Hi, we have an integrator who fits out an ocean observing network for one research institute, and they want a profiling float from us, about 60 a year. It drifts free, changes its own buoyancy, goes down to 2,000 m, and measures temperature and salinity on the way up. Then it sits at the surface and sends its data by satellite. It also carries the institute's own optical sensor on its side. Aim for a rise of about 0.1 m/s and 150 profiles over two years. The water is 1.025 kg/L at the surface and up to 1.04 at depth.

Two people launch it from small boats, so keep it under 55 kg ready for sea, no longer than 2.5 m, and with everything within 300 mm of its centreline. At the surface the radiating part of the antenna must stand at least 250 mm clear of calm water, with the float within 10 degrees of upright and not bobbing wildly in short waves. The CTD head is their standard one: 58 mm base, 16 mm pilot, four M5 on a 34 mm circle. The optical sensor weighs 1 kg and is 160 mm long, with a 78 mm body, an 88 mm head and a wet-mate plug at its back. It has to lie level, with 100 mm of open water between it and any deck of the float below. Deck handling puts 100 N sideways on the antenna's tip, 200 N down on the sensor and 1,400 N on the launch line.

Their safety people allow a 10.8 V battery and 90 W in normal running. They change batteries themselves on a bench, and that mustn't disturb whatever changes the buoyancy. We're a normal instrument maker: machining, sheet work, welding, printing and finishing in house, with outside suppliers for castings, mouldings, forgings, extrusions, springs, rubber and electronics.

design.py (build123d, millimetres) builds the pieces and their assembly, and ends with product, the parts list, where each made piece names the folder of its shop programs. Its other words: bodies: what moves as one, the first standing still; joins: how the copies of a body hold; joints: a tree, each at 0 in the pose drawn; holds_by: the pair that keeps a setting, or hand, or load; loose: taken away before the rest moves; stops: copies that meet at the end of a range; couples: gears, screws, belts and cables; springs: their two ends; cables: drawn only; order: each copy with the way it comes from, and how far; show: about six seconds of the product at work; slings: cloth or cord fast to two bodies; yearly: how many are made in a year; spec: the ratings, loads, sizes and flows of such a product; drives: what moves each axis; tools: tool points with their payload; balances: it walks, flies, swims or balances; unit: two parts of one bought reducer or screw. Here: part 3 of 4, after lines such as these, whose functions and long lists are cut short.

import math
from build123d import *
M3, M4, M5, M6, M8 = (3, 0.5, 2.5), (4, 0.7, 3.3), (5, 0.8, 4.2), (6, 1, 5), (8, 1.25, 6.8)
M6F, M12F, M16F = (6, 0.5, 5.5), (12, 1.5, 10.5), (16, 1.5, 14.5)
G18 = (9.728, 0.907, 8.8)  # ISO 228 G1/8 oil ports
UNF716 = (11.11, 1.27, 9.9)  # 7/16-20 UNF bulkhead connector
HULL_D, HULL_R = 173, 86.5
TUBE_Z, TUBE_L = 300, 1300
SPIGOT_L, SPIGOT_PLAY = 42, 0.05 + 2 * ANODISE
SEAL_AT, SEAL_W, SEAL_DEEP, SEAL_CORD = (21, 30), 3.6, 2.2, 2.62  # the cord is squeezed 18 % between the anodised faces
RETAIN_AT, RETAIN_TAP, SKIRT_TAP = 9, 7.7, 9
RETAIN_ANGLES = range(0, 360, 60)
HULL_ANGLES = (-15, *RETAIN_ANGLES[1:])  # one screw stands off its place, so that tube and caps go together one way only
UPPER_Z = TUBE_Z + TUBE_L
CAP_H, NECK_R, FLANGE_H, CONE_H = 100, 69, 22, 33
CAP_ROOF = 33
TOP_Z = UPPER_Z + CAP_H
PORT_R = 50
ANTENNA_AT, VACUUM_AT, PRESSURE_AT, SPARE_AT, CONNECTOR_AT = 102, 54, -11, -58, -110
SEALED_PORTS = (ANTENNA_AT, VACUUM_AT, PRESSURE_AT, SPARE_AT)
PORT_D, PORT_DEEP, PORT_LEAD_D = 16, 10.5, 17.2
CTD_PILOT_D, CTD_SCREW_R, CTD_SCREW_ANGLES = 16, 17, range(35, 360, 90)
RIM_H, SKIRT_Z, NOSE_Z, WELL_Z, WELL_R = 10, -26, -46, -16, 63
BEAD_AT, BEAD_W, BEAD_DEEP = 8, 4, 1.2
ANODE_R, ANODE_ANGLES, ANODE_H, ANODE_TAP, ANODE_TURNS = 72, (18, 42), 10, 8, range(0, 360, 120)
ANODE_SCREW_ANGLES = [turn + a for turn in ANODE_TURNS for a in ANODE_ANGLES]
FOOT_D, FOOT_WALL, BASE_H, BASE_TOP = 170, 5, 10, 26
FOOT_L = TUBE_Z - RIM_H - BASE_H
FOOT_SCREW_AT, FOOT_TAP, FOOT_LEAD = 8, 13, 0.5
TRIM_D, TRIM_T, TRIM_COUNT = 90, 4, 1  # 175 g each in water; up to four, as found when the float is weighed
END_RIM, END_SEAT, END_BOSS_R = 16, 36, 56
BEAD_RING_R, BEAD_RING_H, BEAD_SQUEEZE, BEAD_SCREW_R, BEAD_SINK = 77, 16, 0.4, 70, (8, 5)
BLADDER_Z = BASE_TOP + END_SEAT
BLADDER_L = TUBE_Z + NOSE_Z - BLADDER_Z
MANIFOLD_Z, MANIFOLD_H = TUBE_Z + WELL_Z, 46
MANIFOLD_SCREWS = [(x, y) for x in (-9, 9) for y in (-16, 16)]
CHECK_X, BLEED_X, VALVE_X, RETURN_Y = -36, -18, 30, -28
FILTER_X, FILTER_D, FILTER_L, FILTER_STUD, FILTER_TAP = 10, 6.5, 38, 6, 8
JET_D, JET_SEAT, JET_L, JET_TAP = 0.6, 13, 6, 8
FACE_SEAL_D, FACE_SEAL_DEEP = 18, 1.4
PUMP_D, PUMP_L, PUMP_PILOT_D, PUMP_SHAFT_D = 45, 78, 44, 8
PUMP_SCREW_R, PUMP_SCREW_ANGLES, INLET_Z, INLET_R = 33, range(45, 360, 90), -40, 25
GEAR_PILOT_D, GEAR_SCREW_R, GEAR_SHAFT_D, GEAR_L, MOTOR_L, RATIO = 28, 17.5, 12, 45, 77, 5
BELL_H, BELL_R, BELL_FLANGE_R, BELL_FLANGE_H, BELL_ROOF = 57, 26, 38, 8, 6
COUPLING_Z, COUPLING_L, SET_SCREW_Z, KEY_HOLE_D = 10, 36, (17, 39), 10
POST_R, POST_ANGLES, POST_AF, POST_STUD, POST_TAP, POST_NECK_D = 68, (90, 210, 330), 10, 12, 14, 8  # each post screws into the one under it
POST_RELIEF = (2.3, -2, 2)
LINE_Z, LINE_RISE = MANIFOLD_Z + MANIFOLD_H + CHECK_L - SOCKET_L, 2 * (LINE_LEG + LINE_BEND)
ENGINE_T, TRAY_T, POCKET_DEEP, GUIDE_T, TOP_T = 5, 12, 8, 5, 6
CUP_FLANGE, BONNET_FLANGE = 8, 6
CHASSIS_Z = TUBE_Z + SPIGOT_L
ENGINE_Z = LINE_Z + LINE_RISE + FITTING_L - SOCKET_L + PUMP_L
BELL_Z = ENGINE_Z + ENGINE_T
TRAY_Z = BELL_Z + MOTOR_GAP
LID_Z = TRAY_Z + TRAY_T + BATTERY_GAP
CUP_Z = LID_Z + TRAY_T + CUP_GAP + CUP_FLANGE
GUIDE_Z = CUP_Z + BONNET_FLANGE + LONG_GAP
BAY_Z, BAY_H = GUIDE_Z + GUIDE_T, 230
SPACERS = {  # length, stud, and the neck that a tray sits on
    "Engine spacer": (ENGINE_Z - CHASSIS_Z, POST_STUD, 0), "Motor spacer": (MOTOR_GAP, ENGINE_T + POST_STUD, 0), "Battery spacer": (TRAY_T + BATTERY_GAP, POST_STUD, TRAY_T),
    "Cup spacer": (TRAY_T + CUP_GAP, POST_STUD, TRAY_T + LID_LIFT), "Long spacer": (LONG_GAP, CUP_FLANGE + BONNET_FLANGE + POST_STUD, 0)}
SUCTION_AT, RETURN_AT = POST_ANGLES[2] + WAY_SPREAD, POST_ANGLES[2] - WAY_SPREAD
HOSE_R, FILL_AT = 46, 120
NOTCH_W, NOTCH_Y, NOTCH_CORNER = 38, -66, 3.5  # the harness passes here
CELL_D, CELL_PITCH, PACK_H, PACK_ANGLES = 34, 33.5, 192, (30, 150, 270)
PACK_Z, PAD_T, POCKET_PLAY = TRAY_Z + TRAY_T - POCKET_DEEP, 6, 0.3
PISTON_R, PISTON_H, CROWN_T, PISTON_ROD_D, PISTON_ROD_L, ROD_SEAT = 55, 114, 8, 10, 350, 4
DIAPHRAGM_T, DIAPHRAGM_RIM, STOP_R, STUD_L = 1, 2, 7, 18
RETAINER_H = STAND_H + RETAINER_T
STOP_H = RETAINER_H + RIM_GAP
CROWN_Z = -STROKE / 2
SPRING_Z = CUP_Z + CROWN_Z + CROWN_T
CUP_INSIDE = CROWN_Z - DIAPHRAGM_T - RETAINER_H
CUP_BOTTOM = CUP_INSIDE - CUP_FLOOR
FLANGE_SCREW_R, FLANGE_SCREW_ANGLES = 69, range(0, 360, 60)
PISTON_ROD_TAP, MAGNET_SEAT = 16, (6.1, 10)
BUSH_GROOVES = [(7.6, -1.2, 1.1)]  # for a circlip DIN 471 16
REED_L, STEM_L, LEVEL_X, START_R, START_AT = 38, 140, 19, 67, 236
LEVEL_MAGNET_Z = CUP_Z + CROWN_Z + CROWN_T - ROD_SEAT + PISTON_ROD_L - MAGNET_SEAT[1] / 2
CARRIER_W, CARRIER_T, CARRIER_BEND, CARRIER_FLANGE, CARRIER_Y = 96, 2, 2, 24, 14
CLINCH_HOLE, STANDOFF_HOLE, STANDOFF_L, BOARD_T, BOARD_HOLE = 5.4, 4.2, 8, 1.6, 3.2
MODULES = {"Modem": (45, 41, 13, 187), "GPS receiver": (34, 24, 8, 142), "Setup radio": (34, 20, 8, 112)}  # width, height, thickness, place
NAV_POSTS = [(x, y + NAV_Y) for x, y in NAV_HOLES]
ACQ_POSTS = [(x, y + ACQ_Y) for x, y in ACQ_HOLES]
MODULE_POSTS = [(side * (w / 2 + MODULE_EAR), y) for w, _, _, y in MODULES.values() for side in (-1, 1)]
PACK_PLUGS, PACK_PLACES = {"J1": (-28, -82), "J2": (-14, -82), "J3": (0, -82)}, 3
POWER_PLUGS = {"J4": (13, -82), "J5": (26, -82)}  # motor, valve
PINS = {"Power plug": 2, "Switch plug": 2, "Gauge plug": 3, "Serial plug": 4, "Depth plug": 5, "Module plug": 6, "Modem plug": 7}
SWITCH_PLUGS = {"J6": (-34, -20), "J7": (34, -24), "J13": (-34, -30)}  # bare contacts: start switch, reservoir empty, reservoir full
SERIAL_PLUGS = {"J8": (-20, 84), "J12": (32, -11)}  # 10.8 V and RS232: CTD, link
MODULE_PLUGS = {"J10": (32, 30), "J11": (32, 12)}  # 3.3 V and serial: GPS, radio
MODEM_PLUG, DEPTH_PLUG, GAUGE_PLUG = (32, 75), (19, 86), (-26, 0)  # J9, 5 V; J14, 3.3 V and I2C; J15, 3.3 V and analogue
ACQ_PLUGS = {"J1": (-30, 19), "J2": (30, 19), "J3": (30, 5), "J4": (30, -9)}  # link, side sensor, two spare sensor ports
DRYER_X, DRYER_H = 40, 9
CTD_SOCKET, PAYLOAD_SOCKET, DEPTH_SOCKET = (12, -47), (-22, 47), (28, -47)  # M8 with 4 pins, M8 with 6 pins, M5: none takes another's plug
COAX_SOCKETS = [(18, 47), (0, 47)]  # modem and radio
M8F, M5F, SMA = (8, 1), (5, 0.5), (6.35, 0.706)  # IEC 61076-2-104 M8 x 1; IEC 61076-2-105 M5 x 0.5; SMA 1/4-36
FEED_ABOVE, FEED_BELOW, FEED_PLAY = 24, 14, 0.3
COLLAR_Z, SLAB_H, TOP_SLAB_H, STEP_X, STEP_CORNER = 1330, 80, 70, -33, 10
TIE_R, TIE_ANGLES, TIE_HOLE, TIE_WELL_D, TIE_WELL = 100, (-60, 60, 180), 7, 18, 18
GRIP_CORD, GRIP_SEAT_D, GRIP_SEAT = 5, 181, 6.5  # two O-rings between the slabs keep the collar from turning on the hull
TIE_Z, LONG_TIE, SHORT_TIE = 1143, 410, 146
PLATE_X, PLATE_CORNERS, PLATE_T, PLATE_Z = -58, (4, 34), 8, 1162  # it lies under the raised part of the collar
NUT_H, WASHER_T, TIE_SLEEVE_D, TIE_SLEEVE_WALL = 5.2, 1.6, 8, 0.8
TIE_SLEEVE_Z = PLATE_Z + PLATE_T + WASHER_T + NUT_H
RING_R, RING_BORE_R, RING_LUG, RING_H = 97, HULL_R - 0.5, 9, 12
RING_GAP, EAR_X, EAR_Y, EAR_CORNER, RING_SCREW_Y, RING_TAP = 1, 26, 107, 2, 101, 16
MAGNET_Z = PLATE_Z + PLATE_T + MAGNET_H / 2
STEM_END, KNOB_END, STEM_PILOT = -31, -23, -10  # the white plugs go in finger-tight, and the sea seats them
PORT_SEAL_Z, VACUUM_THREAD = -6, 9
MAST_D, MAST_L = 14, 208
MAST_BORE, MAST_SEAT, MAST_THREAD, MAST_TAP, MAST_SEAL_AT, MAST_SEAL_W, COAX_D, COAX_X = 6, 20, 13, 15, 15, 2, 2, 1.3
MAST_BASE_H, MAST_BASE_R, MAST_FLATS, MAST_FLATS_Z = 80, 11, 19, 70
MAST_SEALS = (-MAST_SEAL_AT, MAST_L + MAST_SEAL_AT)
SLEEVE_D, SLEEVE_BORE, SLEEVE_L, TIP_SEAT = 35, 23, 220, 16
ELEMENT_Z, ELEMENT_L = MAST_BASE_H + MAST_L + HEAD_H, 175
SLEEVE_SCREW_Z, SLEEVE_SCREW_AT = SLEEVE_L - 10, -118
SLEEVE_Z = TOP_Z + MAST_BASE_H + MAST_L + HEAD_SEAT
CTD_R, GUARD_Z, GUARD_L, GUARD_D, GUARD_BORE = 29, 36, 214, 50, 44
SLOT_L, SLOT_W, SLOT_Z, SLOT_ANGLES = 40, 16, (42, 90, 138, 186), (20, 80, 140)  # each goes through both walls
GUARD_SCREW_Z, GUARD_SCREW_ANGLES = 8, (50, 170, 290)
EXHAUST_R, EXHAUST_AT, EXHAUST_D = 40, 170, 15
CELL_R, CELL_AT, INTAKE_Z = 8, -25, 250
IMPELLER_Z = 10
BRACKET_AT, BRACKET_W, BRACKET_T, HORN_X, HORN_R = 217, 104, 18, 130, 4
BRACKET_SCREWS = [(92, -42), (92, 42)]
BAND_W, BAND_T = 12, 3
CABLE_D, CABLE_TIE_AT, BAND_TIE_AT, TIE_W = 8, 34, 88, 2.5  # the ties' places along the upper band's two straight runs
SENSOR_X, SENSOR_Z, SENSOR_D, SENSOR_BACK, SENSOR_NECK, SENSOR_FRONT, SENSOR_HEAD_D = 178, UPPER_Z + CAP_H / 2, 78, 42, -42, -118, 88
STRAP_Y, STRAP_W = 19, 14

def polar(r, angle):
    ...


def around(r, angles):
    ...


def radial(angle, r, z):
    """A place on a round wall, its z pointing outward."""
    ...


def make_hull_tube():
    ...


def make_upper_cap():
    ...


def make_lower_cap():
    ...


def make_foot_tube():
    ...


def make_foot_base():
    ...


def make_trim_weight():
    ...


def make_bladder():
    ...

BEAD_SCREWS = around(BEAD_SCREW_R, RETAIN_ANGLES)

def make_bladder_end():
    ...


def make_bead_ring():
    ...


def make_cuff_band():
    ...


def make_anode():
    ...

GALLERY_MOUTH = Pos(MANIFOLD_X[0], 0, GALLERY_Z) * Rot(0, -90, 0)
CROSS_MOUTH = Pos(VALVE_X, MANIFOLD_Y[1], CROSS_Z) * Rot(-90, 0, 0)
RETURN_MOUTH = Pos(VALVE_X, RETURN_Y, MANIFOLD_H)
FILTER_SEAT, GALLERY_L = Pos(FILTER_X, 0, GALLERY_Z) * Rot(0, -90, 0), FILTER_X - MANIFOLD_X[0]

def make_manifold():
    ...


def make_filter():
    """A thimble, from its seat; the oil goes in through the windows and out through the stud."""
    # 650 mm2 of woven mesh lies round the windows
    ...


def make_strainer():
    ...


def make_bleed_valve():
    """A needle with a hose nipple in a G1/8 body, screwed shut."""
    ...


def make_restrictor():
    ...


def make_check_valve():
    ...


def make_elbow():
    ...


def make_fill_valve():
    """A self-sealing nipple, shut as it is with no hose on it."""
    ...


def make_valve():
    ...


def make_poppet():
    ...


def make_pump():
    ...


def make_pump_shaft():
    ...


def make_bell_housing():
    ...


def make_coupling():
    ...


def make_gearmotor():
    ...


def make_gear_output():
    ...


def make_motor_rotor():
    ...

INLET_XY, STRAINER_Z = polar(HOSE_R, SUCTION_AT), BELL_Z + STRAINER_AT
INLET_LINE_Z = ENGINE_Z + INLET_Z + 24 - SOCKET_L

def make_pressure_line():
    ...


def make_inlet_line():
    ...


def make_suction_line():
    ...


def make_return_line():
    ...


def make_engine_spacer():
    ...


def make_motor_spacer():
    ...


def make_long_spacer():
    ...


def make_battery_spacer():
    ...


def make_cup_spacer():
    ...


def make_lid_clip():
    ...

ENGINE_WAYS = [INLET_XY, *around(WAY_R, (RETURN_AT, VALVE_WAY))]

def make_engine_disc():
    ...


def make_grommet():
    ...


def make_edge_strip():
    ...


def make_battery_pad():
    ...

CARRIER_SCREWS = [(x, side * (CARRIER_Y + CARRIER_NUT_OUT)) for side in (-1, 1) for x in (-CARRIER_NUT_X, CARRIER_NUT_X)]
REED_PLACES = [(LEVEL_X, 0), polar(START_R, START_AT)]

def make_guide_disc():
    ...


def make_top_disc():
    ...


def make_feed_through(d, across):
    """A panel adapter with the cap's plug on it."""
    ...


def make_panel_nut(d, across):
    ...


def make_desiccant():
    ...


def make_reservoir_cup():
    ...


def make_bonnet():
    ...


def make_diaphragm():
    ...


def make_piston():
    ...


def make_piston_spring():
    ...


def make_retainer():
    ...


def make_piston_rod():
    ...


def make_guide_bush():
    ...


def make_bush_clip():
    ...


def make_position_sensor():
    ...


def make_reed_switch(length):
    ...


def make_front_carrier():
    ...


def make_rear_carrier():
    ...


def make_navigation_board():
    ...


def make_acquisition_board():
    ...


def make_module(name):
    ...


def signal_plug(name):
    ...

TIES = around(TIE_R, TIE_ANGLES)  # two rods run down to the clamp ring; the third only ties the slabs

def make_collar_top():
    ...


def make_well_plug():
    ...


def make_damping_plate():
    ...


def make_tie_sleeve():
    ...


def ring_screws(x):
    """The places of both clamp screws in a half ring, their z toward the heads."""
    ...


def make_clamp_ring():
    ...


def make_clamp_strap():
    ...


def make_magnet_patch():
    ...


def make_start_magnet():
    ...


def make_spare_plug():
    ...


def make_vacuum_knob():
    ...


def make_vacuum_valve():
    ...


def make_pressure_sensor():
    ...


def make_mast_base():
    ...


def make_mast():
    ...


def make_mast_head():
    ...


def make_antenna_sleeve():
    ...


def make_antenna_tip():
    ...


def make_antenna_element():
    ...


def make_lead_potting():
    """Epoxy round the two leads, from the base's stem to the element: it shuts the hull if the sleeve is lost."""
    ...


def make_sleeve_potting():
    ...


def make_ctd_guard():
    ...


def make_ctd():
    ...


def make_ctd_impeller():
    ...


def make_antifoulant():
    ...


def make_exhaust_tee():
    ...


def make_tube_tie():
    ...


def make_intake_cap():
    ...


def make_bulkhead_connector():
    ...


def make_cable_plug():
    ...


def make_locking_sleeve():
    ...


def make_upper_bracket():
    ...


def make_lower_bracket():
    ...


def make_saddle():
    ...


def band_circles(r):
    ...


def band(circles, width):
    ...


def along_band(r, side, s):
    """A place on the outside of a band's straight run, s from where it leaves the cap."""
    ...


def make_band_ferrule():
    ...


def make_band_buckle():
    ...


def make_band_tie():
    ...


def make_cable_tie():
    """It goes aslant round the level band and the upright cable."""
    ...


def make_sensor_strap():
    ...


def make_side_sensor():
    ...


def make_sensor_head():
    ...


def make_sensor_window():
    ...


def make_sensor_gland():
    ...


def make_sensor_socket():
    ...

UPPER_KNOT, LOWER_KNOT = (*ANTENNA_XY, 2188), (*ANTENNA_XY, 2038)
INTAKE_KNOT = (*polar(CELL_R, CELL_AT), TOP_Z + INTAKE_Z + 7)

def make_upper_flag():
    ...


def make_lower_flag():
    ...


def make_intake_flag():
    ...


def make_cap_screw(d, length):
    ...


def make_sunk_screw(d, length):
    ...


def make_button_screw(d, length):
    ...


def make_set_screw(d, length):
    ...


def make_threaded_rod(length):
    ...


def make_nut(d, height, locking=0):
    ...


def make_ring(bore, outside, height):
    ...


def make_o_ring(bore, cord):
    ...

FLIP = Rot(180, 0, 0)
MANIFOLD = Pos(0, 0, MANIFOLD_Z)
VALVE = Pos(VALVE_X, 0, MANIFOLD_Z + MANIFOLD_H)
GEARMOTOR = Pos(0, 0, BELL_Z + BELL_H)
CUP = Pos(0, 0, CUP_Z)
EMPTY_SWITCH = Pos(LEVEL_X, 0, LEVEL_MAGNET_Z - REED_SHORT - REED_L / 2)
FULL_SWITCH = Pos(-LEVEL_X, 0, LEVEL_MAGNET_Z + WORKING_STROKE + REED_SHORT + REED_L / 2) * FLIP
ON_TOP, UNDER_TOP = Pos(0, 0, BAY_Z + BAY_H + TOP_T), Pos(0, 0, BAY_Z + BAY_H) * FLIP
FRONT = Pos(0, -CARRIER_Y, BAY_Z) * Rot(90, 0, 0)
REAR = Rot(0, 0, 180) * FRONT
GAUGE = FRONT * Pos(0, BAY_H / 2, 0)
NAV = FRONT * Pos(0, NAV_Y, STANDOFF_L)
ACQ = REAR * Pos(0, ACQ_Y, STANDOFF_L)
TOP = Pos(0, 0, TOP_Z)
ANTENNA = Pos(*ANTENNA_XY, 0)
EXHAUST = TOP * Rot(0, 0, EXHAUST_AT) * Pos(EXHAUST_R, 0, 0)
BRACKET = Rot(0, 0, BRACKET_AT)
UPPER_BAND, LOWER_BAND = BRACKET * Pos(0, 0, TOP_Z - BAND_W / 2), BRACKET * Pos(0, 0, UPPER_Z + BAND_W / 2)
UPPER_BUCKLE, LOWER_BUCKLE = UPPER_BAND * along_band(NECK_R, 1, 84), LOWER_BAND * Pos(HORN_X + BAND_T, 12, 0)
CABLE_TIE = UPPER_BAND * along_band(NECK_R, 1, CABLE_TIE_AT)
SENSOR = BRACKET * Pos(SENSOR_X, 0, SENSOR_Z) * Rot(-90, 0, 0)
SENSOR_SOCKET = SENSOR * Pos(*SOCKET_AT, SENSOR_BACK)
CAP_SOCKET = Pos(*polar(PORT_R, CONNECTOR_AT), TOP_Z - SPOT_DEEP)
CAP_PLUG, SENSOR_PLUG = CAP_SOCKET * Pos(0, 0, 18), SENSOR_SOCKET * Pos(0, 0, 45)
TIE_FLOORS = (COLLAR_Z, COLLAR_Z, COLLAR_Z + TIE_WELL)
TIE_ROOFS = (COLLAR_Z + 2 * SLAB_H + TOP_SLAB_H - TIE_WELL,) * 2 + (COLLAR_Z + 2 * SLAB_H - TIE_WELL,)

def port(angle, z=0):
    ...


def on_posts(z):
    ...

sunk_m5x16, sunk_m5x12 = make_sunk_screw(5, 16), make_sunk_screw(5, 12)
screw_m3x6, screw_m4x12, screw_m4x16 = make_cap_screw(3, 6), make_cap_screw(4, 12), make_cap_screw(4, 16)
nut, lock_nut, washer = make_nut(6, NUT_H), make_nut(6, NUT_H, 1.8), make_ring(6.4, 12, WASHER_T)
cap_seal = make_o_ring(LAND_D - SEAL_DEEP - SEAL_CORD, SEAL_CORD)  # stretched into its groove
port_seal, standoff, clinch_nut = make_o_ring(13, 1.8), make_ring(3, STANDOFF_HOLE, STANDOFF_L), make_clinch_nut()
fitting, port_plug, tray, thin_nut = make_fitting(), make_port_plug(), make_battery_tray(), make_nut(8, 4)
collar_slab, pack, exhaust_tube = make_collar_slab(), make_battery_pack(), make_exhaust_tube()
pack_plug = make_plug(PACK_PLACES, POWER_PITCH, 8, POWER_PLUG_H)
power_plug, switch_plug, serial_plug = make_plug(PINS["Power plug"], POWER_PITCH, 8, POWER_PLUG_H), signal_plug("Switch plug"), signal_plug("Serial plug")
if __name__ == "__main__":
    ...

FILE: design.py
    cable_plug, sleeve, strap, ferrule, buckle = make_cable_plug(), make_locking_sleeve(), make_sensor_strap(), make_band_ferrule(), make_band_buckle()
    assembly = Compound(children=[
        Pos(0, 0, TUBE_Z) * make_lower_cap(),  # Lower cap-1
        Pos(0, 0, TUBE_Z) * make_hull_tube(),  # Hull tube-1
        Pos(0, 0, UPPER_Z) * make_upper_cap(),  # Upper cap-1
        *[Pos(0, 0, z + way * (s + SEAL_W / 2)) * cap_seal for z, way in ((TUBE_Z, 1), (UPPER_Z, -1)) for s in SEAL_AT],  # Cap seal
        *[radial(a, HULL_R - 0.5, z) * sunk_m5x16 for z in (TUBE_Z + RETAIN_AT, UPPER_Z - RETAIN_AT) for a in HULL_ANGLES],  # Hull screw

        Pos(0, 0, BASE_H) * make_foot_tube(),  # Foot tube-1
        Pos(0, 0, 0) * make_foot_base(),  # Foot base-1
        *[radial(a, FOOT_D / 2 - 0.5, BASE_H + FOOT_L - FOOT_SCREW_AT) * sunk_m5x12 for a in RETAIN_ANGLES],  # Foot screw
        *[radial(a, FOOT_D / 2 - 0.5, BASE_H + FOOT_SCREW_AT) * sunk_m5x16 for a in RETAIN_ANGLES],  # Base screw
        *[Pos(0, 0, BASE_H + k * TRIM_T) * make_trim_weight() for k in range(TRIM_COUNT)],  # Trim weight
        Pos(0, 0, 0.24) * FLIP * make_sunk_screw(8, 40),  # Trim screw-1
        Pos(0, 0, BASE_H + TRIM_COUNT * TRIM_T) * make_nut(8, 6.8, 2.4),  # Trim nut-1
        Pos(0, 0, BLADDER_Z) * make_bladder(),  # Bladder-1
        Pos(0, 0, BASE_TOP) * make_bladder_end(),  # Bladder end-1
        Pos(0, 0, BLADDER_Z + BLADDER_L + BEAD_AT + BEAD_W / 2) * Rot(0, 0, 210) * make_cuff_band(),  # Cuff band-1
        Pos(0, 0, BASE_TOP + END_RIM) * make_bead_ring(),  # Bead ring-1
        *[Pos(x, y, BASE_TOP + BEAD_SINK[1]) * FLIP * make_cap_screw(4, 25) for x, y in BEAD_SCREWS],  # Bead screw
        *[Pos(0, 0, TUBE_Z + SKIRT_Z) * Rot(0, 0, turn) * make_anode() for turn in ANODE_TURNS],  # Anode
        *[Pos(x, y, TUBE_Z + SKIRT_Z - ANODE_H) * FLIP * screw_m4x16 for x, y in around(ANODE_R, ANODE_SCREW_ANGLES)],  # Anode screw

        MANIFOLD * make_manifold(),  # Manifold-1
        MANIFOLD * Pos(0, 0, FACE_SEAL_DEEP / 2) * make_o_ring(14.4, 1.8),  # Manifold seal-1
        MANIFOLD * FILTER_SEAT * make_filter(),  # Filter-1
        *[MANIFOLD * mouth * port_plug for mouth in (GALLERY_MOUTH, CROSS_MOUTH)],  # Gallery plug
        *[MANIFOLD * Pos(x, y, MANIFOLD_H) * make_cap_screw(6, 55) for x, y in MANIFOLD_SCREWS],  # Manifold screw
        MANIFOLD * Pos(CHECK_X, 0, MANIFOLD_H) * make_check_valve(),  # Check valve-1
        MANIFOLD * Pos(BLEED_X, 0, MANIFOLD_H) * make_bleed_valve(),  # Bleed valve-1
        VALVE * make_valve(),  # Return valve-1
        VALVE * make_poppet(),  # Poppet-1
        VALVE * Pos(0, 0, -27) * make_o_ring(7.4, 1.5),  # Valve seal-1
        MANIFOLD * RETURN_MOUTH * Pos(0, 0, -JET_SEAT) * make_restrictor(),  # Restrictor-1
        MANIFOLD * RETURN_MOUTH * fitting,  # Tube fitting-1
        Pos(0, 0, ENGINE_Z - PUMP_L) * FLIP * fitting,  # Tube fitting-2
        *[CUP * Pos(x, y, CUP_BOTTOM) * Rot(0, 0, 30) * FLIP * fitting for x, y in around(HOSE_R, (SUCTION_AT, RETURN_AT))],  # Tube fitting
        radial(SUCTION_AT, INLET_R, ENGINE_Z + INLET_Z) * make_elbow(),  # Inlet elbow-1
        Pos(CHECK_X, 0, LINE_Z) * make_pressure_line(),  # Pressure line-1
        Pos(*INLET_XY, INLET_LINE_Z) * make_inlet_line(),  # Inlet line-1
        Pos(*INLET_XY, STRAINER_Z) * make_strainer(),  # Strainer-1
        Pos(0, 0, 0) * make_suction_line(),  # Suction line-1
        Pos(0, 0, 0) * make_return_line(),  # Return line-1
        Pos(0, 0, ENGINE_Z) * make_pump(),  # Pump-1
        Pos(0, 0, ENGINE_Z) * make_pump_shaft(),  # Pump shaft-1
        Pos(0, 0, BELL_Z) * make_bell_housing(),  # Bell housing-1
        *[Pos(x, y, BELL_Z + BELL_FLANGE_H) * make_cap_screw(5, 20) for x, y in around(PUMP_SCREW_R, PUMP_SCREW_ANGLES)],  # Pump screw
        Pos(0, 0, BELL_Z + COUPLING_Z) * make_coupling(),  # Coupling-1
        *[radial(0, d / 2 + 5.5, BELL_Z + z) * make_set_screw(4, 6) for d, z in zip((PUMP_SHAFT_D, GEAR_SHAFT_D), SET_SCREW_Z)],  # Coupling screw
        GEARMOTOR * make_gearmotor(),  # Gearmotor-1
        GEARMOTOR * make_gear_output(),  # Gear output-1
        GEARMOTOR * make_motor_rotor(),  # Motor rotor-1
        *[GEARMOTOR * Pos(x, y, -BELL_ROOF) * FLIP * screw_m4x12 for x, y in around(GEAR_SCREW_R, PUMP_SCREW_ANGLES)],  # Gear screw

        *[place * make_engine_spacer() for place in on_posts(CHASSIS_Z)],  # Engine spacer
        *[place * make_motor_spacer() for place in on_posts(BELL_Z)],  # Motor spacer
        *[place * make_battery_spacer() for place in on_posts(TRAY_Z)],  # Battery spacer
        *[place * make_cup_spacer() for place in on_posts(LID_Z)],  # Cup spacer
        *[place * make_lid_clip() for place in on_posts(LID_Z + TRAY_T)],  # Lid clip
        *[place * make_long_spacer() for place in on_posts(CUP_Z + BONNET_FLANGE)],  # Long spacer
        *[place * make_cap_screw(6, 16) for place in on_posts(BAY_Z)],  # Chassis screw
        Pos(0, 0, ENGINE_Z) * make_engine_disc(),  # Engine disc-1
        *[Pos(x, y, ENGINE_Z) * make_grommet() for x, y in ENGINE_WAYS],  # Grommet
        Pos(0, 0, TRAY_Z) * tray,  # Battery tray-1
        Pos(0, 0, LID_Z + TRAY_T) * Rot(0, 180, 0) * tray,  # Battery tray-2
        *[Pos(0, 0, PACK_Z) * Rot(0, 0, a) * pack for a in PACK_ANGLES],  # Battery pack
        Pos(0, 0, LID_Z + POCKET_DEEP - PAD_T) * make_battery_pad(),  # Battery pad-1

        CUP * make_reservoir_cup(),  # Reservoir cup-1
        CUP * Rot(0, 0, FILL_AT) * Pos(HOSE_R, 0, CUP_BOTTOM) * FLIP * make_fill_valve(),  # Fill valve-1
        CUP * make_diaphragm(),  # Diaphragm-1
        CUP * make_bonnet(),  # Bonnet-1
        *[CUP * Pos(x, y, BONNET_FLANGE) * make_cap_screw(4, 14) for x, y in around(FLANGE_SCREW_R, FLANGE_SCREW_ANGLES)],  # Bonnet screw
        CUP * Pos(0, 0, CROWN_Z) * make_piston(),  # Piston-1
        Pos(0, 0, SPRING_Z) * make_piston_spring(),  # Piston spring-1
        CUP * Pos(0, 0, CUP_INSIDE) * make_retainer(),  # Retainer-1
        CUP * Pos(0, 0, CROWN_Z + CROWN_T - ROD_SEAT) * make_piston_rod(),  # Piston rod-1
        Pos(0, 0, LEVEL_MAGNET_Z - MAGNET_SEAT[1] / 2) * make_ring(0, 6, MAGNET_SEAT[1]),  # Level magnet-1
        Pos(0, 0, GUIDE_Z) * make_guide_disc(),  # Guide disc-1
        Pos(0, 0, GUIDE_Z) * make_guide_bush(),  # Guide bush-1
        Pos(0, 0, GUIDE_Z + BUSH_GROOVES[0][1]) * make_bush_clip(),  # Bush clip-1
        Pos(0, NOTCH_Y, GUIDE_Z + GUIDE_T / 2) * make_edge_strip(),  # Edge strip-1
        *[place * make_reed_switch(REED_L) for place in (EMPTY_SWITCH, FULL_SWITCH)],  # Level switch
        Pos(*REED_PLACES[1], BAY_Z + 6 - STEM_L) * make_reed_switch(STEM_L),  # Start switch-1
        *[Pos(x, y, BAY_Z) * thin_nut for x, y in REED_PLACES],  # Reed nut
        *[place * Pos(-LEVEL_X, 0, 0) * thin_nut for place in (ON_TOP, UNDER_TOP)],  # Reed nut

        FRONT * make_front_carrier(),  # Front carrier-1
        REAR * make_rear_carrier(),  # Rear carrier-1
        *[Pos(x, y, BAY_Z + CARRIER_T) * clinch_nut for x, y in CARRIER_SCREWS],  # Clinch nut
        *[Pos(x, y, BAY_Z + BAY_H - CARRIER_T) * FLIP * clinch_nut for x, y in CARRIER_SCREWS],  # Clinch nut
        GAUGE * make_position_sensor(),  # Position sensor-1
        *[Pos(x, y, GUIDE_Z) * FLIP * make_cap_screw(4, 10) for x, y in CARRIER_SCREWS],  # Carrier screw
        *[Pos(x, y, BAY_Z + BAY_H + TOP_T) * screw_m4x12 for x, y in CARRIER_SCREWS],  # Top screw
        Pos(0, 0, BAY_Z + BAY_H) * make_top_disc(),  # Top disc-1
        ON_TOP * Pos(*CTD_SOCKET, 0) * make_feed_through(M8F[0], 10),  # Lead socket-1
        ON_TOP * Pos(*PAYLOAD_SOCKET, 0) * make_feed_through(M8F[0], 10),  # Payload socket-1
        *[ON_TOP * Pos(x, y, -TOP_T) * FLIP * make_panel_nut(M8F[0], 10) for x, y in (CTD_SOCKET, PAYLOAD_SOCKET)],  # Lead socket nut
        ON_TOP * Pos(*DEPTH_SOCKET, 0) * make_feed_through(M5F[0], 7),  # Depth socket-1

        ON_TOP * Pos(*DEPTH_SOCKET, -TOP_T) * FLIP * make_panel_nut(M5F[0], 7),  # Depth socket nut-1
        *[ON_TOP * Pos(x, y, 0) * make_feed_through(SMA[0], 8) for x, y in COAX_SOCKETS],  # Coax socket
        *[ON_TOP * Pos(x, y, -TOP_T) * FLIP * make_panel_nut(SMA[0], 8) for x, y in COAX_SOCKETS],  # Coax socket nut
        Pos(DRYER_X, 0, BAY_Z + BAY_H + TOP_T) * make_desiccant(),  # Desiccant-1
        Pos(DRYER_X, 0, BAY_Z + BAY_H + TOP_T + DRYER_H) * screw_m4x16,  # Desiccant screw-1
        *[side * Pos(x, y, 0) * standoff for side, posts in ((FRONT, NAV_POSTS), (REAR, ACQ_POSTS + MODULE_POSTS)) for x, y in posts],  # Standoff
        *[side * Pos(x, y, STANDOFF_L + BOARD_T) * screw_m3x6 for side, posts in ((FRONT, NAV_POSTS), (REAR, ACQ_POSTS + MODULE_POSTS)) for x, y in posts],  # Board screw
        NAV * make_navigation_board(),  # Navigation board-1
        ACQ * make_acquisition_board(),  # Acquisition board-1
        REAR * Pos(0, MODULES["Modem"][3], STANDOFF_L) * make_module("Modem"),  # Modem-1
        REAR * Pos(0, MODULES["GPS receiver"][3], STANDOFF_L) * make_module("GPS receiver"),  # GPS receiver-1
        REAR * Pos(0, MODULES["Setup radio"][3], STANDOFF_L) * make_module("Setup radio"),  # Setup radio-1
        *[NAV * Pos(x, y, BOARD_T) * pack_plug for x, y in PACK_PLUGS.values()],  # Pack plug
        *[NAV * Pos(x, y, BOARD_T) * power_plug for x, y in POWER_PLUGS.values()],  # Power plug
        *[NAV * Pos(x, y, BOARD_T) * switch_plug for x, y in SWITCH_PLUGS.values()],  # Switch plug
        *[on * Pos(x, y, BOARD_T) * serial_plug for on, plugs in ((NAV, SERIAL_PLUGS), (ACQ, ACQ_PLUGS)) for x, y in plugs.values()],  # Serial plug
        *[NAV * Pos(x, y, BOARD_T) * signal_plug("Module plug") for x, y in MODULE_PLUGS.values()],  # Module plug
        NAV * Pos(*MODEM_PLUG, BOARD_T) * signal_plug("Modem plug"),  # Modem plug-1
        NAV * Pos(*DEPTH_PLUG, BOARD_T) * signal_plug("Depth plug"),  # Depth plug-1
        NAV * Pos(*GAUGE_PLUG, BOARD_T) * signal_plug("Gauge plug"),  # Gauge plug-1

        TOP * make_ctd(),  # CTD-1
        TOP * Pos(0, 0, IMPELLER_Z) * make_ctd_impeller(),  # CTD impeller-1
        TOP * Pos(0, 0, 0.75) * make_o_ring(44.4, 2),  # CTD seal-1
        *[TOP * Pos(x, y, -CAP_ROOF) * FLIP * make_cap_screw(5, 40) for x, y in around(CTD_SCREW_R, CTD_SCREW_ANGLES)],  # CTD screw
        TOP * Pos(0, 0, GUARD_Z) * make_ctd_guard(),  # CTD guard-1
        *[radial(a, GUARD_D / 2, TOP_Z + GUARD_Z + GUARD_SCREW_Z) * make_button_screw(3, 8) for a in GUARD_SCREW_ANGLES],  # Guard screw
        *[EXHAUST * Pos(0, 0, z) * exhaust_tube for z in (26, 122)],  # Exhaust tube
        EXHAUST * Pos(0, 0, 90) * make_antifoulant(),  # Antifoulant holder-1
        EXHAUST * Pos(0, 0, 186) * make_exhaust_tee(),  # Exhaust tee-1
        TOP * Rot(0, 0, EXHAUST_AT) * Pos(0, 0, GUARD_Z + SLOT_Z[2] - 4) * make_tube_tie(),  # Tube tie-1
        TOP * Pos(*polar(CELL_R, CELL_AT), INTAKE_Z) * make_intake_cap(),  # Intake cap-1
        port(SPARE_AT) * make_spare_plug(),  # Spare plug-1
        port(VACUUM_AT) * make_vacuum_knob(),  # Vacuum knob-1
        port(VACUUM_AT, -CAP_ROOF) * FLIP * make_vacuum_valve(),  # Vacuum valve-1
        port(PRESSURE_AT) * make_pressure_sensor(),  # Pressure sensor-1
        *[port(a, PORT_SEAL_Z + 1.25) * port_seal for a in SEALED_PORTS],  # Port seal
        port(ANTENNA_AT) * make_mast_base(),  # Mast base-1
        port(ANTENNA_AT, MAST_BASE_H) * make_mast(),  # Mast-1
        *[port(ANTENNA_AT, MAST_BASE_H + z) * make_o_ring(11.5, 1.5) for z in MAST_SEALS],  # Mast seal
        port(ANTENNA_AT, MAST_BASE_H + MAST_L) * make_mast_head(),  # Mast head-1
        port(ANTENNA_AT, ELEMENT_Z) * make_antenna_element(),  # Antenna element-1
        port(ANTENNA_AT) * make_lead_potting(),  # Lead potting-1
        port(ANTENNA_AT, ELEMENT_Z) * make_sleeve_potting(),  # Sleeve potting-1
        ANTENNA * Pos(0, 0, SLEEVE_Z) * make_antenna_sleeve(),  # Antenna sleeve-1
        ANTENNA * Pos(0, 0, SLEEVE_Z + SLEEVE_L) * make_antenna_tip(),  # Antenna tip-1
        ANTENNA * radial(SLEEVE_SCREW_AT, SLEEVE_D / 2 - 0.1, SLEEVE_Z + SLEEVE_SCREW_Z) * make_set_screw(3, 6),  # Tip screw-1
        CAP_SOCKET * make_bulkhead_connector(),  # Bulkhead connector-1
        CAP_SOCKET * Pos(0, 0, 0.68) * port_seal,  # Port seal-5
        *[place * cable_plug for place in (CAP_PLUG, SENSOR_PLUG)],  # Cable plug
        CAP_PLUG * sleeve,  # Red sleeve-1
        SENSOR_PLUG * sleeve,  # Orange sleeve-1

        BRACKET * Pos(0, 0, TOP_Z - BRACKET_T) * make_upper_bracket(),  # Upper bracket-1
        BRACKET * Pos(0, 0, UPPER_Z) * make_lower_bracket(),  # Lower bracket-1
        BRACKET * Pos(0, 0, SENSOR_Z) * make_saddle(),  # Saddle-1
        *[BRACKET * Pos(0, 0, SENSOR_Z) * Rot(turn, 0, 0) * Pos(x, y, CAP_H / 2) * make_button_screw(5, 30) for turn in (0, 180) for x, y in BRACKET_SCREWS],  # Bracket screw
        UPPER_BAND * band(band_circles(NECK_R), BAND_W),  # Upper band-1
        LOWER_BAND * band(band_circles(HULL_R), BAND_W),  # Lower band-1
        UPPER_BAND * along_band(NECK_R, 1, 8) * ferrule,  # Upper ferrule-1
        LOWER_BAND * along_band(HULL_R, 1, 12) * ferrule,  # Lower ferrule-1
        UPPER_BUCKLE * buckle,  # Upper buckle-1
        LOWER_BUCKLE * buckle,  # Lower buckle-1
        CABLE_TIE * Rot(135, 0, 0) * make_cable_tie(),  # Cable tie-1
        UPPER_BAND * along_band(NECK_R, -1, BAND_TIE_AT) * Rot(90, 0, 0) * make_band_tie(),  # Band tie-1
        SENSOR * make_side_sensor(),  # Side sensor-1
        SENSOR * make_sensor_head(),  # Sensor head-1
        SENSOR * Pos(0, 0, SENSOR_FRONT + 6) * make_sensor_window(),  # Sensor window-1
        SENSOR_SOCKET * make_sensor_gland(),  # Sensor gland-1
        SENSOR_SOCKET * Pos(0, 0, 12) * make_sensor_socket(),  # Sensor socket-1
        *[BRACKET * Pos(0, y, SENSOR_Z) * Rot(90, 0, 0) * strap for y in (-STRAP_Y, STRAP_Y)],  # Sensor strap

        Pos(0, 0, COLLAR_Z + SLAB_H) * FLIP * collar_slab,  # Collar slab-1
        Pos(0, 0, COLLAR_Z + SLAB_H) * collar_slab,  # Collar slab-2
        *[Pos(0, 0, COLLAR_Z + SLAB_H + side * GRIP_SEAT / 2) * make_o_ring(HULL_D, GRIP_CORD) for side in (-1, 1)],  # Collar ring
        Pos(0, 0, COLLAR_Z + 2 * SLAB_H) * make_collar_top(),  # Collar top-1
        Pos(0, 0, PLATE_Z) * make_damping_plate(),  # Damping plate-1
        Pos(0, 0, PLATE_Z - RING_H) * make_clamp_ring(),  # Clamp ring-1
        Pos(0, 0, PLATE_Z - RING_H) * make_clamp_strap(),  # Clamp strap-1
        *[Pos(0, 0, PLATE_Z - RING_H) * place * make_cap_screw(6, 40) for place in ring_screws(-EAR_X)],  # Clamp screw
        *[Pos(x, y, TIE_Z + LONG_TIE) * make_threaded_rod(LONG_TIE) for x, y in TIES[:2]],  # Long tie rod
        Pos(*TIES[2], COLLAR_Z + SLAB_H + SHORT_TIE / 2) * make_threaded_rod(SHORT_TIE),  # Short tie rod-1
        *[Pos(x, y, z) * washer for level in ([PLATE_Z + PLATE_T] * 2, [z - WASHER_T for z in TIE_FLOORS], TIE_ROOFS) for (x, y), z in zip(TIES, level)],  # Tie washer
        *[Pos(x, y, PLATE_Z + PLATE_T + WASHER_T) * nut for x, y in TIES[:2]],  # Plate nut
        *[Pos(x, y, TIE_SLEEVE_Z) * make_tie_sleeve() for x, y in TIES[:2]],  # Tie sleeve
        Pos(*TIES[2], TIE_FLOORS[2] - WASHER_T) * FLIP * lock_nut,  # Collar nut-1
        *[Pos(x, y, z + WASHER_T) * lock_nut for (x, y), z in zip(TIES, TIE_ROOFS)],  # Collar nut
        *[Pos(x, y, z + TIE_WELL) * make_well_plug() for (x, y), z in zip(TIES, TIE_ROOFS)],  # Well plug
        Rot(0, 0, START_AT) * Pos(0, 0, MAGNET_Z) * make_magnet_patch(),  # Magnet patch-1
        Rot(0, 0, START_AT) * Pos(0, 0, MAGNET_Z) * make_start_magnet(),  # Start magnet-1
        Pos(UPPER_KNOT) * make_upper_flag(),  # Upper flag-1
        Pos(LOWER_KNOT) * make_lower_flag(),  # Lower flag-1
        Pos(INTAKE_KNOT) * make_intake_flag(),  # Intake flag-1
    ])


# ================================================================ the product
def copies(name, first, last=None):
    """The names of copies 1 to first, or first to last."""
    return [f"{name}-{k}" for k in (range(first, last + 1) if last else range(1, first + 1))]


def made(name, material, finish, **more):
    return {name: {"folder": name.lower().replace(" ", "_"), "material": material, "finish": finish, **more}}


def bought(name, what, finish=None, **more):
    return {name: {"bought": what, **({"finish": finish} if finish else {}), **more}}


def screws(**sizes):
    return {name.replace("_", " "): {"bought": size, "material": STAINLESS, "finish": "stainless steel"} for name, size in sizes.items()}


def seals(material, **sizes):
    return {name.replace("_", " "): {"bought": size, "material": material, "finish": "black rubber"} for name, size in sizes.items()}


def at(place, x=0, y=0, z=0):
    return [round(v, 3) for v in (place * Pos(x, y, z)).position]


def thread(size, male, start, end, place=Location()):
    return {"male": male, "d": size[0], "pitch": size[1], "from": at(place, z=start), "to": at(place, z=end)}


def way(place):
    return [round(v, 4) for v in Plane(place).z_dir]


def put(names, side=(0, 0, 1), travel=60):
    return {"put": [names] if isinstance(names, str) else names, "from": list(side), "travel": travel}


def lay(names, how):
    return {"put": [names] if isinstance(names, str) else names, "in_place": how}


def put_round(name, angles, first=1, travel=30):
    return [put(f"{name}-{first + k}", (*polar(1, a), 0), travel) for k, a in enumerate(angles)]


def cable(d, finish, *points):
    """Each point is a place and the direction of the cable there."""
    return {"d": d, "finish": finish, "through": [["hull", list(p), list(Vector(toward).normalized())] for p, toward in points]}


ALLOY, STAINLESS, ACETAL, NITRILE = "aluminium 6061-T6", "stainless steel 316", "acetal (POM)", "rubber NBR"
FOAM = "foam"  # rigid epoxy syntactic foam of 500 kg/m3, which bears 330 bar and takes paint
OLIVE, DARK, WHITE, BLACK, GREEN = "#54442a anodised", "#2c2f28 anodised", "#f4f1e8 plastic", "#17161a plastic", "#b9dcc8 paint"
GEARMOTOR_NAME = "DC motor 12 V 80 W 5600 rpm with planetary gearbox 5:1, 42 mm"
PUMP_NAME = "three-piston micro pump 0.115 cm3 a turn, 300 bar"
VALVE_NAME = "solenoid poppet valve 2/2 normally shut, inlet at the side, 12 V 10 W, holding on 0.2 A, 350 bar, with its body seal"
CTD_NAME = "CTD head with its pump motor, 2000 dbar, 12 V 0.3 W, RS232"
SENSOR_NAME = "optical backscatter and fluorescence sensor 2000 m, 12 V 0.7 W, RS232"
UPPER_CLAMP, LOWER_CLAMP = "rubber-sleeved band clamp 12 wide, 570 to 600 round, A4", "rubber-sleeved band clamp 12 wide, 630 to 660 round, A4"
EPOXY, SMALL_TIE = "two-part potting epoxy", "cable tie 2.5 x 100"
ZP, ZM, YP, YM, XP, XM = (0, 0, 1), (0, 0, -1), (0, 1, 0), (0, -1, 0), (1, 0, 0), (-1, 0, 0)
G18_MALE = [thread(G18, True, 0, -8)]
STEM_MALE, KNOB_MALE = [[thread(M12F, True, STEM_PILOT - 3, end)] for end in (STEM_END, KNOB_END)]

PIECES = {
    **made("Lower cap", ALLOY, DARK, threads=[thread(M6, False, SPIGOT_L, SPIGOT_L - POST_TAP, Pos(x, y, 0)) for x, y in around(POST_R, POST_ANGLES)]),
    **made("Hull tube", ALLOY, DARK),
    **made("Upper cap", ALLOY, OLIVE, threads=[thread(M12F, False, CAP_H - PORT_DEEP, CAP_H - CAP_ROOF, Pos(x, y, 0)) for x, y in around(PORT_R, SEALED_PORTS)]),
    **made("Foot tube", "HDPE", "#cfe0dc plastic"), **made("Foot base", "HDPE", "#cfe0dc plastic"), **made("Trim weight", STAINLESS, "stainless steel"),
    **made("Bladder", NITRILE, "black rubber"), **made("Bladder end", "HDPE", WHITE), **made("Bead ring", ACETAL, BLACK),
    **made("Manifold", ALLOY, "aluminium"), **made("Pressure line", STAINLESS, "stainless steel"), **made("Bell housing", ALLOY, "aluminium"),
    **{name: made(name, ALLOY, "aluminium", threads=[thread(M6, True, POST_RELIEF[1], -stud), thread(M6, False, length, length - POST_TAP)])[name]
       for name, (length, stud, _) in SPACERS.items()},
    **made("Engine disc", ALLOY, "aluminium"), **made("Battery tray", ACETAL, WHITE), **made("Battery pad", "foam", "dark grey plastic"),
    **made("Guide disc", ALLOY, "aluminium", threads=[thread(M8, False, GUIDE_T, 0, Pos(x, y, 0)) for x, y in REED_PLACES]), **made("Top disc", ACETAL, WHITE),
    **made("Piston spring", "stainless steel 304", "stainless steel"), **made("Tie sleeve", STAINLESS, "stainless steel"),
    **made("Reservoir cup", ACETAL, WHITE), **made("Diaphragm", NITRILE, "black rubber"), **made("Bonnet", ACETAL, WHITE), **made("Piston", ACETAL, BLACK),
    **made("Retainer", ALLOY, "aluminium", threads=[thread(M6, True, STOP_H + 2.4, RETAINER_H + STUD_L)]),
    **made("Piston rod", ALLOY, "aluminium", threads=[thread(M6, False, 0, PISTON_ROD_TAP)]), **made("Guide bush", ACETAL, WHITE),
    **made("Front carrier", "aluminium 5052-H32", "aluminium"), **made("Rear carrier", "aluminium 5052-H32", "aluminium"),
    **made("Navigation board", "FR4", "green plastic"), **made("Acquisition board", "FR4", "green plastic"),
    **made("CTD guard", ACETAL, BLACK), **made("Spare plug", ACETAL, WHITE, threads=STEM_MALE), **made("Vacuum knob", ACETAL, WHITE, threads=KNOB_MALE),
    **made("Mast base", ALLOY, DARK, threads=[*STEM_MALE, thread(M12F, False, -MAST_SEAT, -MAST_SEAT - MAST_TAP, Pos(0, 0, MAST_BASE_H))]),
    **made("Mast", ALLOY, "#2e2820 anodised", threads=[thread(M12F, True, MAST_SEAT + 3, MAST_SEAT + MAST_THREAD, end) for end in (FLIP, Pos(0, 0, MAST_L))]),
    **made("Mast head", ALLOY, "#2e2820 anodised", threads=[thread(M12F, False, MAST_SEAT, MAST_SEAT + MAST_TAP)]),
    **made("Antenna sleeve", "phenolic laminate", "#f0cf9f plastic"), **made("Antenna tip", "phenolic laminate", "#fbf1dc plastic"),
    **made("Upper bracket", ACETAL, "#2f2826 plastic"), **made("Lower bracket", ACETAL, BLACK), **made("Saddle", ACETAL, "#e6ebee plastic"),
    **made("Collar slab", FOAM, GREEN), **made("Collar top", FOAM, GREEN), **made("Damping plate", "HDPE", BLACK),
    **made("Clamp ring", ALLOY, DARK, threads=[thread(M6, False, RING_H, 0, Pos(x, y, 0)) for x, y in TIES[:2]]), **made("Clamp strap", ALLOY, DARK),

    **screws(Hull_screw="ISO10642 M5x16", Foot_screw="ISO10642 M5x12", Base_screw="ISO10642 M5x16", Trim_screw="ISO10642 M8x40", Trim_nut="ISO7040 M8",
             Bead_screw="ISO4762 M4x25", Anode_screw="ISO4762 M4x16", Manifold_screw="ISO4762 M6x55", Pump_screw="ISO4762 M5x20", Coupling_screw="ISO4026 M4x6", Gear_screw="ISO4762 M4x12",
             Chassis_screw="ISO4762 M6x16", Lid_clip="DIN6799 6", Bonnet_screw="ISO4762 M4x14", Reed_nut="ISO4035 M8",
             Clinch_nut="CLINCH M4", Carrier_screw="ISO4762 M4x10", Top_screw="ISO4762 M4x12", Desiccant_screw="ISO4762 M4x16", Standoff=f"STANDOFF M3x{STANDOFF_L}",
             Board_screw="ISO4762 M3x6", CTD_screw="ISO4762 M5x40", Guard_screw="ISO7380 M3x8", Tip_screw="ISO4026 M3x6", Bracket_screw="ISO7380 M5x30",
             Clamp_screw="ISO4762 M6x40", Long_tie_rod=f"ROD M6x{LONG_TIE}", Short_tie_rod=f"ROD M6x{SHORT_TIE}", Tie_washer="ISO7089 M6", Plate_nut="ISO4032 M6",
             Collar_nut="ISO7040 M6"),
    **seals(NITRILE, Cap_seal="ORING 147x2.62", Manifold_seal="ORING 14.4x1.8", CTD_seal="ORING 44.4x2",
            Mast_seal="ORING 11.5x1.5", Collar_ring=f"ORING {HULL_D}x{GRIP_CORD}"),
    **seals(f"{NITRILE} 90 Shore A", Valve_seal="ORING 7.4x1.5", Port_seal="ORING 13x1.8"),  # hard rings, since they seal a gap with no back-up ring
    **bought("Level magnet", "MAGNET 6x10"),
    **bought("Grommet", "cable grommet 6 x 9 for a 5 mm plate", "black rubber", material=NITRILE, grams=1),
    **bought("Edge strip", "clip-on edge strip for a 5 mm plate", "black rubber", material="rubber EPDM", grams=1),
    **bought("Bush clip", "circlip DIN 471 16 x 1", "stainless steel", material="stainless spring steel 301", grams=1),
    **bought("Cuff band", "ear clamp 126 x 10, A4", "stainless steel", material=STAINLESS, grams=26),
    **bought("Anode", "zinc anode, 45 g", "zinc", material="zinc", grams=45),
    **bought("Filter", "screw-in thimble filter M6 x 0.5, 25 micron, collapse 300 bar", "stainless steel", material=STAINLESS, grams=6, threads=[thread(M6F, True, 0, -FILTER_STUD)]),
    **bought("Strainer", "in-line oil strainer, 100 micron, with compression ends for 6 mm tube", WHITE, material="PA6", grams=16),
    **bought("Bleed valve", "bleed valve G1/8 with its seal, 400 bar", "stainless steel", material=STAINLESS, grams=16, threads=G18_MALE),
    **bought("Gallery plug", "port plug G1/8 with its seal, 400 bar", "stainless steel", material=STAINLESS, grams=7, threads=G18_MALE),
    **bought("Fill valve", "self-sealing quick coupling nipple, elbow G1/8 with its seal, tight under vacuum", "stainless steel", material=STAINLESS, grams=30, threads=G18_MALE),
    **bought("Restrictor", f"screw-in restrictor M5, orifice {JET_D}", "stainless steel", material=STAINLESS, grams=1.5, threads=[thread(M5, True, 0, -JET_L)]),
    **bought("Check valve", "ball check valve G1/8 with its seal, to 6 mm tube, opening at 0.5 bar, 400 bar", "stainless steel", material=STAINLESS, grams=38, threads=G18_MALE),
    **bought("Tube fitting", "compression fitting G1/8 with its seal, to 6 mm tube", "stainless steel", material=STAINLESS, grams=26, threads=G18_MALE),
    **bought("Inlet elbow", "compression elbow G1/8 with its seal, to 6 mm tube", "stainless steel", material=STAINLESS, grams=48, threads=G18_MALE),
    **bought("Return valve", VALVE_NAME, "blackened steel", material=STAINLESS, grams=270, threads=[thread(M16F, True, 0, -11)]),
    **bought("Poppet", VALVE_NAME, "stainless steel", material="stainless steel 420", grams=20),
    **bought("Inlet line", "polyamide tube 6 x 1", "#e0d24a plastic", material="PA12", grams=1, flexible=True),
    **bought("Suction line", "polyamide tube 6 x 1", "#e0d24a plastic", material="PA12", grams=6, flexible=True),
    **bought("Return line", "polyamide tube 6 x 1", "#e0d24a plastic", material="PA12", grams=10, flexible=True),
    **bought("Pump", PUMP_NAME, "steel", material="steel C45", grams=810, threads=[
        *[thread(M5, False, 0, -8, Pos(x, y, 0)) for x, y in around(PUMP_SCREW_R, PUMP_SCREW_ANGLES)],
        thread(G18, False, 0, -10, radial(SUCTION_AT, INLET_R, INLET_Z)), thread(G18, False, -PUMP_L, 10 - PUMP_L)]),
    **bought("Pump shaft", PUMP_NAME, "steel", material="alloy steel 42CrMo4", grams=90),
    **bought("Coupling", "slit flexible coupling 25 x 36, bores 8 and 12, 2 N m", "stainless steel", material="stainless steel 303", grams=105,
             threads=[thread(M4, False, d / 2, 12.5, radial(0, 0, z - COUPLING_Z)) for d, z in zip((PUMP_SHAFT_D, GEAR_SHAFT_D), SET_SCREW_Z)]),
    **bought("Gearmotor", GEARMOTOR_NAME, "blackened steel", material="steel C45", grams=520,
             threads=[thread(M4, False, 0, 8, Pos(x, y, 0)) for x, y in around(GEAR_SCREW_R, PUMP_SCREW_ANGLES)]),
    **bought("Gear output", GEARMOTOR_NAME, "steel", material="alloy steel 42CrMo4", grams=80),
    **bought("Motor rotor", GEARMOTOR_NAME, "copper", material="alloy steel 42CrMo4", grams=150),
    **bought("Battery pack", "lithium primary pack 10.8 V 60 Ah 8 A, 12 D cells, with protection and thermistor", "#3d6fb0 plastic", grams=1450),
    **bought("Level switch", "reed switch in an M8 x 38 barrel, closing at 1.2 mT, 30 V 0.5 A", BLACK, grams=6, threads=[thread(M8, True, REED_L, 0)]),
    **bought("Position sensor", "self-adhesive magnetic position sensor strip 220 x 14, 3.3 V 0.03 W, analogue", BLACK, grams=18),
    **bought("Start switch", "reed switch in the tip of an M8 x 140 stem, 30 V 0.5 A", BLACK, grams=12, threads=[thread(M8, True, STEM_L, STEM_L - 30)]),
    **bought("Lead socket", "M8 panel adapter, 4 pins, with its keyed plugs", "brass", grams=14, threads=[thread(M8F, True, 0, -FEED_BELOW)]),
    **bought("Payload socket", "M8 panel adapter, 6 pins, with its keyed plugs", "brass", grams=14, threads=[thread(M8F, True, 0, -FEED_BELOW)]),
    **bought("Lead socket nut", "panel nut M8 x 1", "brass", grams=1, threads=[thread(M8F, False, 0, 2.5)]),
    **bought("Depth socket", "M5 panel adapter, 4 pins, with its keyed plugs", "brass", grams=6, threads=[thread(M5F, True, 0, -FEED_BELOW)]),
    **bought("Depth socket nut", "panel nut M5 x 0.5", "brass", grams=0.5, threads=[thread(M5F, False, 0, 2.5)]),
    **bought("Coax socket", "SMA bulkhead adapter with its plugs", "brass", grams=9, threads=[thread(SMA, True, 0, -FEED_BELOW)]),
    **bought("Coax socket nut", "panel nut 1/4-36", "brass", grams=0.5, threads=[thread(SMA, False, 0, 2.5)]),
    **bought("Desiccant", "silica gel canister 40 x 9", "aluminium", grams=14),
    **bought("Modem", "Iridium modem module with GPS pass-through, 5 V 1 W", "aluminium", grams=30),
    **bought("GPS receiver", "GPS receiver module 3.3 V 0.1 W", "tin", grams=9),
    **bought("Setup radio", "Bluetooth serial module 3.3 V 0.1 W", "tin", grams=7),
    **bought("Pack plug", "JST VH header and plug, 3 places without the middle pin, 10 A", WHITE, grams=3),
    **bought("Power plug", "JST VH header and plug, 2 pins, 10 A", WHITE, grams=2),
    **{name: bought(name, f"JST XH header and plug, {pins} pins, 3 A", WHITE, grams=1)[name] for name, pins in PINS.items() if name != "Power plug"},
    **bought("CTD", CTD_NAME, BLACK, grams=520, threads=[
        *[thread(M5, False, 0, 9, Pos(x, y, 0)) for x, y in around(CTD_SCREW_R, CTD_SCREW_ANGLES)],
        *[thread(M3, False, 0, -7, radial(a, GUARD_BORE / 2 - 0.1, GUARD_Z + GUARD_SCREW_Z)) for a in GUARD_SCREW_ANGLES]]),
    **bought("CTD impeller", CTD_NAME, WHITE, grams=4),
    **bought("Exhaust tube", "clear silicone hose 9.5 x 15", "#c3cfd2 plastic", material="silicone", grams=8),
    **bought("Antifoulant holder", "in-line antifoulant cartridge for 10 mm hose", BLACK, grams=16),
    **bought("Exhaust tee", "exhaust tee for 10 mm hose", WHITE, grams=10),
    **bought("Tube tie", "cable tie 4.8 x 100", WHITE, material="PA6", grams=1, flexible=True),
    **bought("Cable tie", SMALL_TIE, WHITE, material="PA6", grams=0.3, flexible=True), **bought("Band tie", SMALL_TIE, WHITE, material="PA6", grams=0.3, flexible=True),
    **bought("Intake cap", "vinyl cap for 14 mm", "#e8341f plastic", material="TPE", grams=4),
    **bought("Vacuum valve", "vacuum check valve M12 x 1.5 with its seal and release pin", "brass", grams=21, threads=[thread(M12F, True, 0, -VACUUM_THREAD)]),
    **bought("Pressure sensor", "pressure transducer 2000 dbar, M12 x 1.5, 3.3 V 0.01 W, I2C", "#33312e paint", material="titanium grade 2", grams=32, threads=STEM_MALE),
    **bought("Antenna element", "Iridium, GPS and 2.4 GHz antenna element 19 x 175", "copper", grams=35),
    **bought("Lead potting", EPOXY, "#c9a45a plastic", material="resin", grams=9), **bought("Sleeve potting", EPOXY, "#c9a45a plastic", material="resin", grams=44),
    **bought("Bulkhead connector", "wet-mate bulkhead connector with an anodised aluminium body, 6 pins, 7/16-20", DARK, material=ALLOY, grams=18,
             threads=[thread(UNF716, True, 0, -20), thread((15.5, 1.5), True, 18, 7)]),
    **bought("Cable plug", "wet-mate moulded cable plug, 6 pins", "black rubber", grams=12),
    **bought("Red sleeve", "locking sleeve for a wet-mate plug", "#f0281e plastic", material=ACETAL, grams=13, threads=[thread((15.5, 1.5), False, 0, -11)]),
    **bought("Orange sleeve", "locking sleeve for a wet-mate plug", "#ff6a2a plastic", material=ACETAL, grams=13, threads=[thread((15.5, 1.5), False, 0, -11)]),
    **bought("Upper band", UPPER_CLAMP, "#57535f plastic", material="rubber EPDM", grams=55), **bought("Lower band", LOWER_CLAMP, "#3f3f49 plastic", material="rubber EPDM", grams=62),
    **bought("Upper ferrule", UPPER_CLAMP, "white paint", grams=3, flexible=True), **bought("Lower ferrule", LOWER_CLAMP, "white paint", grams=3, flexible=True),
    **bought("Upper buckle", UPPER_CLAMP, "stainless steel", grams=22), **bought("Lower buckle", LOWER_CLAMP, "stainless steel", grams=22),
    **bought("Side sensor", SENSOR_NAME, "#e4e4e0 paint", grams=480), **bought("Sensor head", SENSOR_NAME, "#1d252c plastic", grams=420),
    **bought("Sensor window", SENSOR_NAME, "clear", grams=11), **bought("Sensor gland", SENSOR_NAME, "copper", grams=25),
    **bought("Sensor socket", SENSOR_NAME, WHITE, grams=10, threads=[thread((15.5, 1.5), True, 33, 22)]),
    **bought("Sensor strap", "rubber-sleeved band clamp 14 wide, 290 to 320 round, A4", "#57535f plastic", material="rubber EPDM", grams=35),
    **bought("Well plug", "vented push-in hole plug for 18 mm", GREEN, material="LDPE", grams=1),
    **bought("Magnet patch", "self-adhesive hook tape 22 x 34", "black plastic", material="PA6", grams=1),
    **bought("Start magnet", "coated magnet 24 x 38 x 10 with a loop-tape face and a pull tag", "#b3261e plastic", grams=45),
    **bought("Upper flag", "tie-on tape 20 mm", "#ffc21f plastic", material="fabric", grams=4, flexible=True),
    **bought("Lower flag", "tie-on tape 20 mm", "#ffe02a plastic", material="fabric", grams=3, flexible=True),
    **bought("Intake flag", "tie-on tape 20 mm", "#ffb01a plastic", material="fabric", grams=4, flexible=True),
}

POSTS = len(NAV_POSTS + ACQ_POSTS + MODULE_POSTS)
NAV_HEADERS = [*copies("Pack plug", len(PACK_PLUGS)), *copies("Power plug", len(POWER_PLUGS)), *copies("Switch plug", len(SWITCH_PLUGS)), *copies("Serial plug", len(SERIAL_PLUGS)),
               *copies("Module plug", len(MODULE_PLUGS)), "Modem plug-1", "Depth plug-1", "Gauge plug-1"]
ACQ_HEADERS = copies("Serial plug", len(SERIAL_PLUGS) + 1, len(SERIAL_PLUGS) + len(ACQ_PLUGS))
OUTWARD, SIDEWAYS = (*polar(1, BRACKET_AT), 0), way(SENSOR)
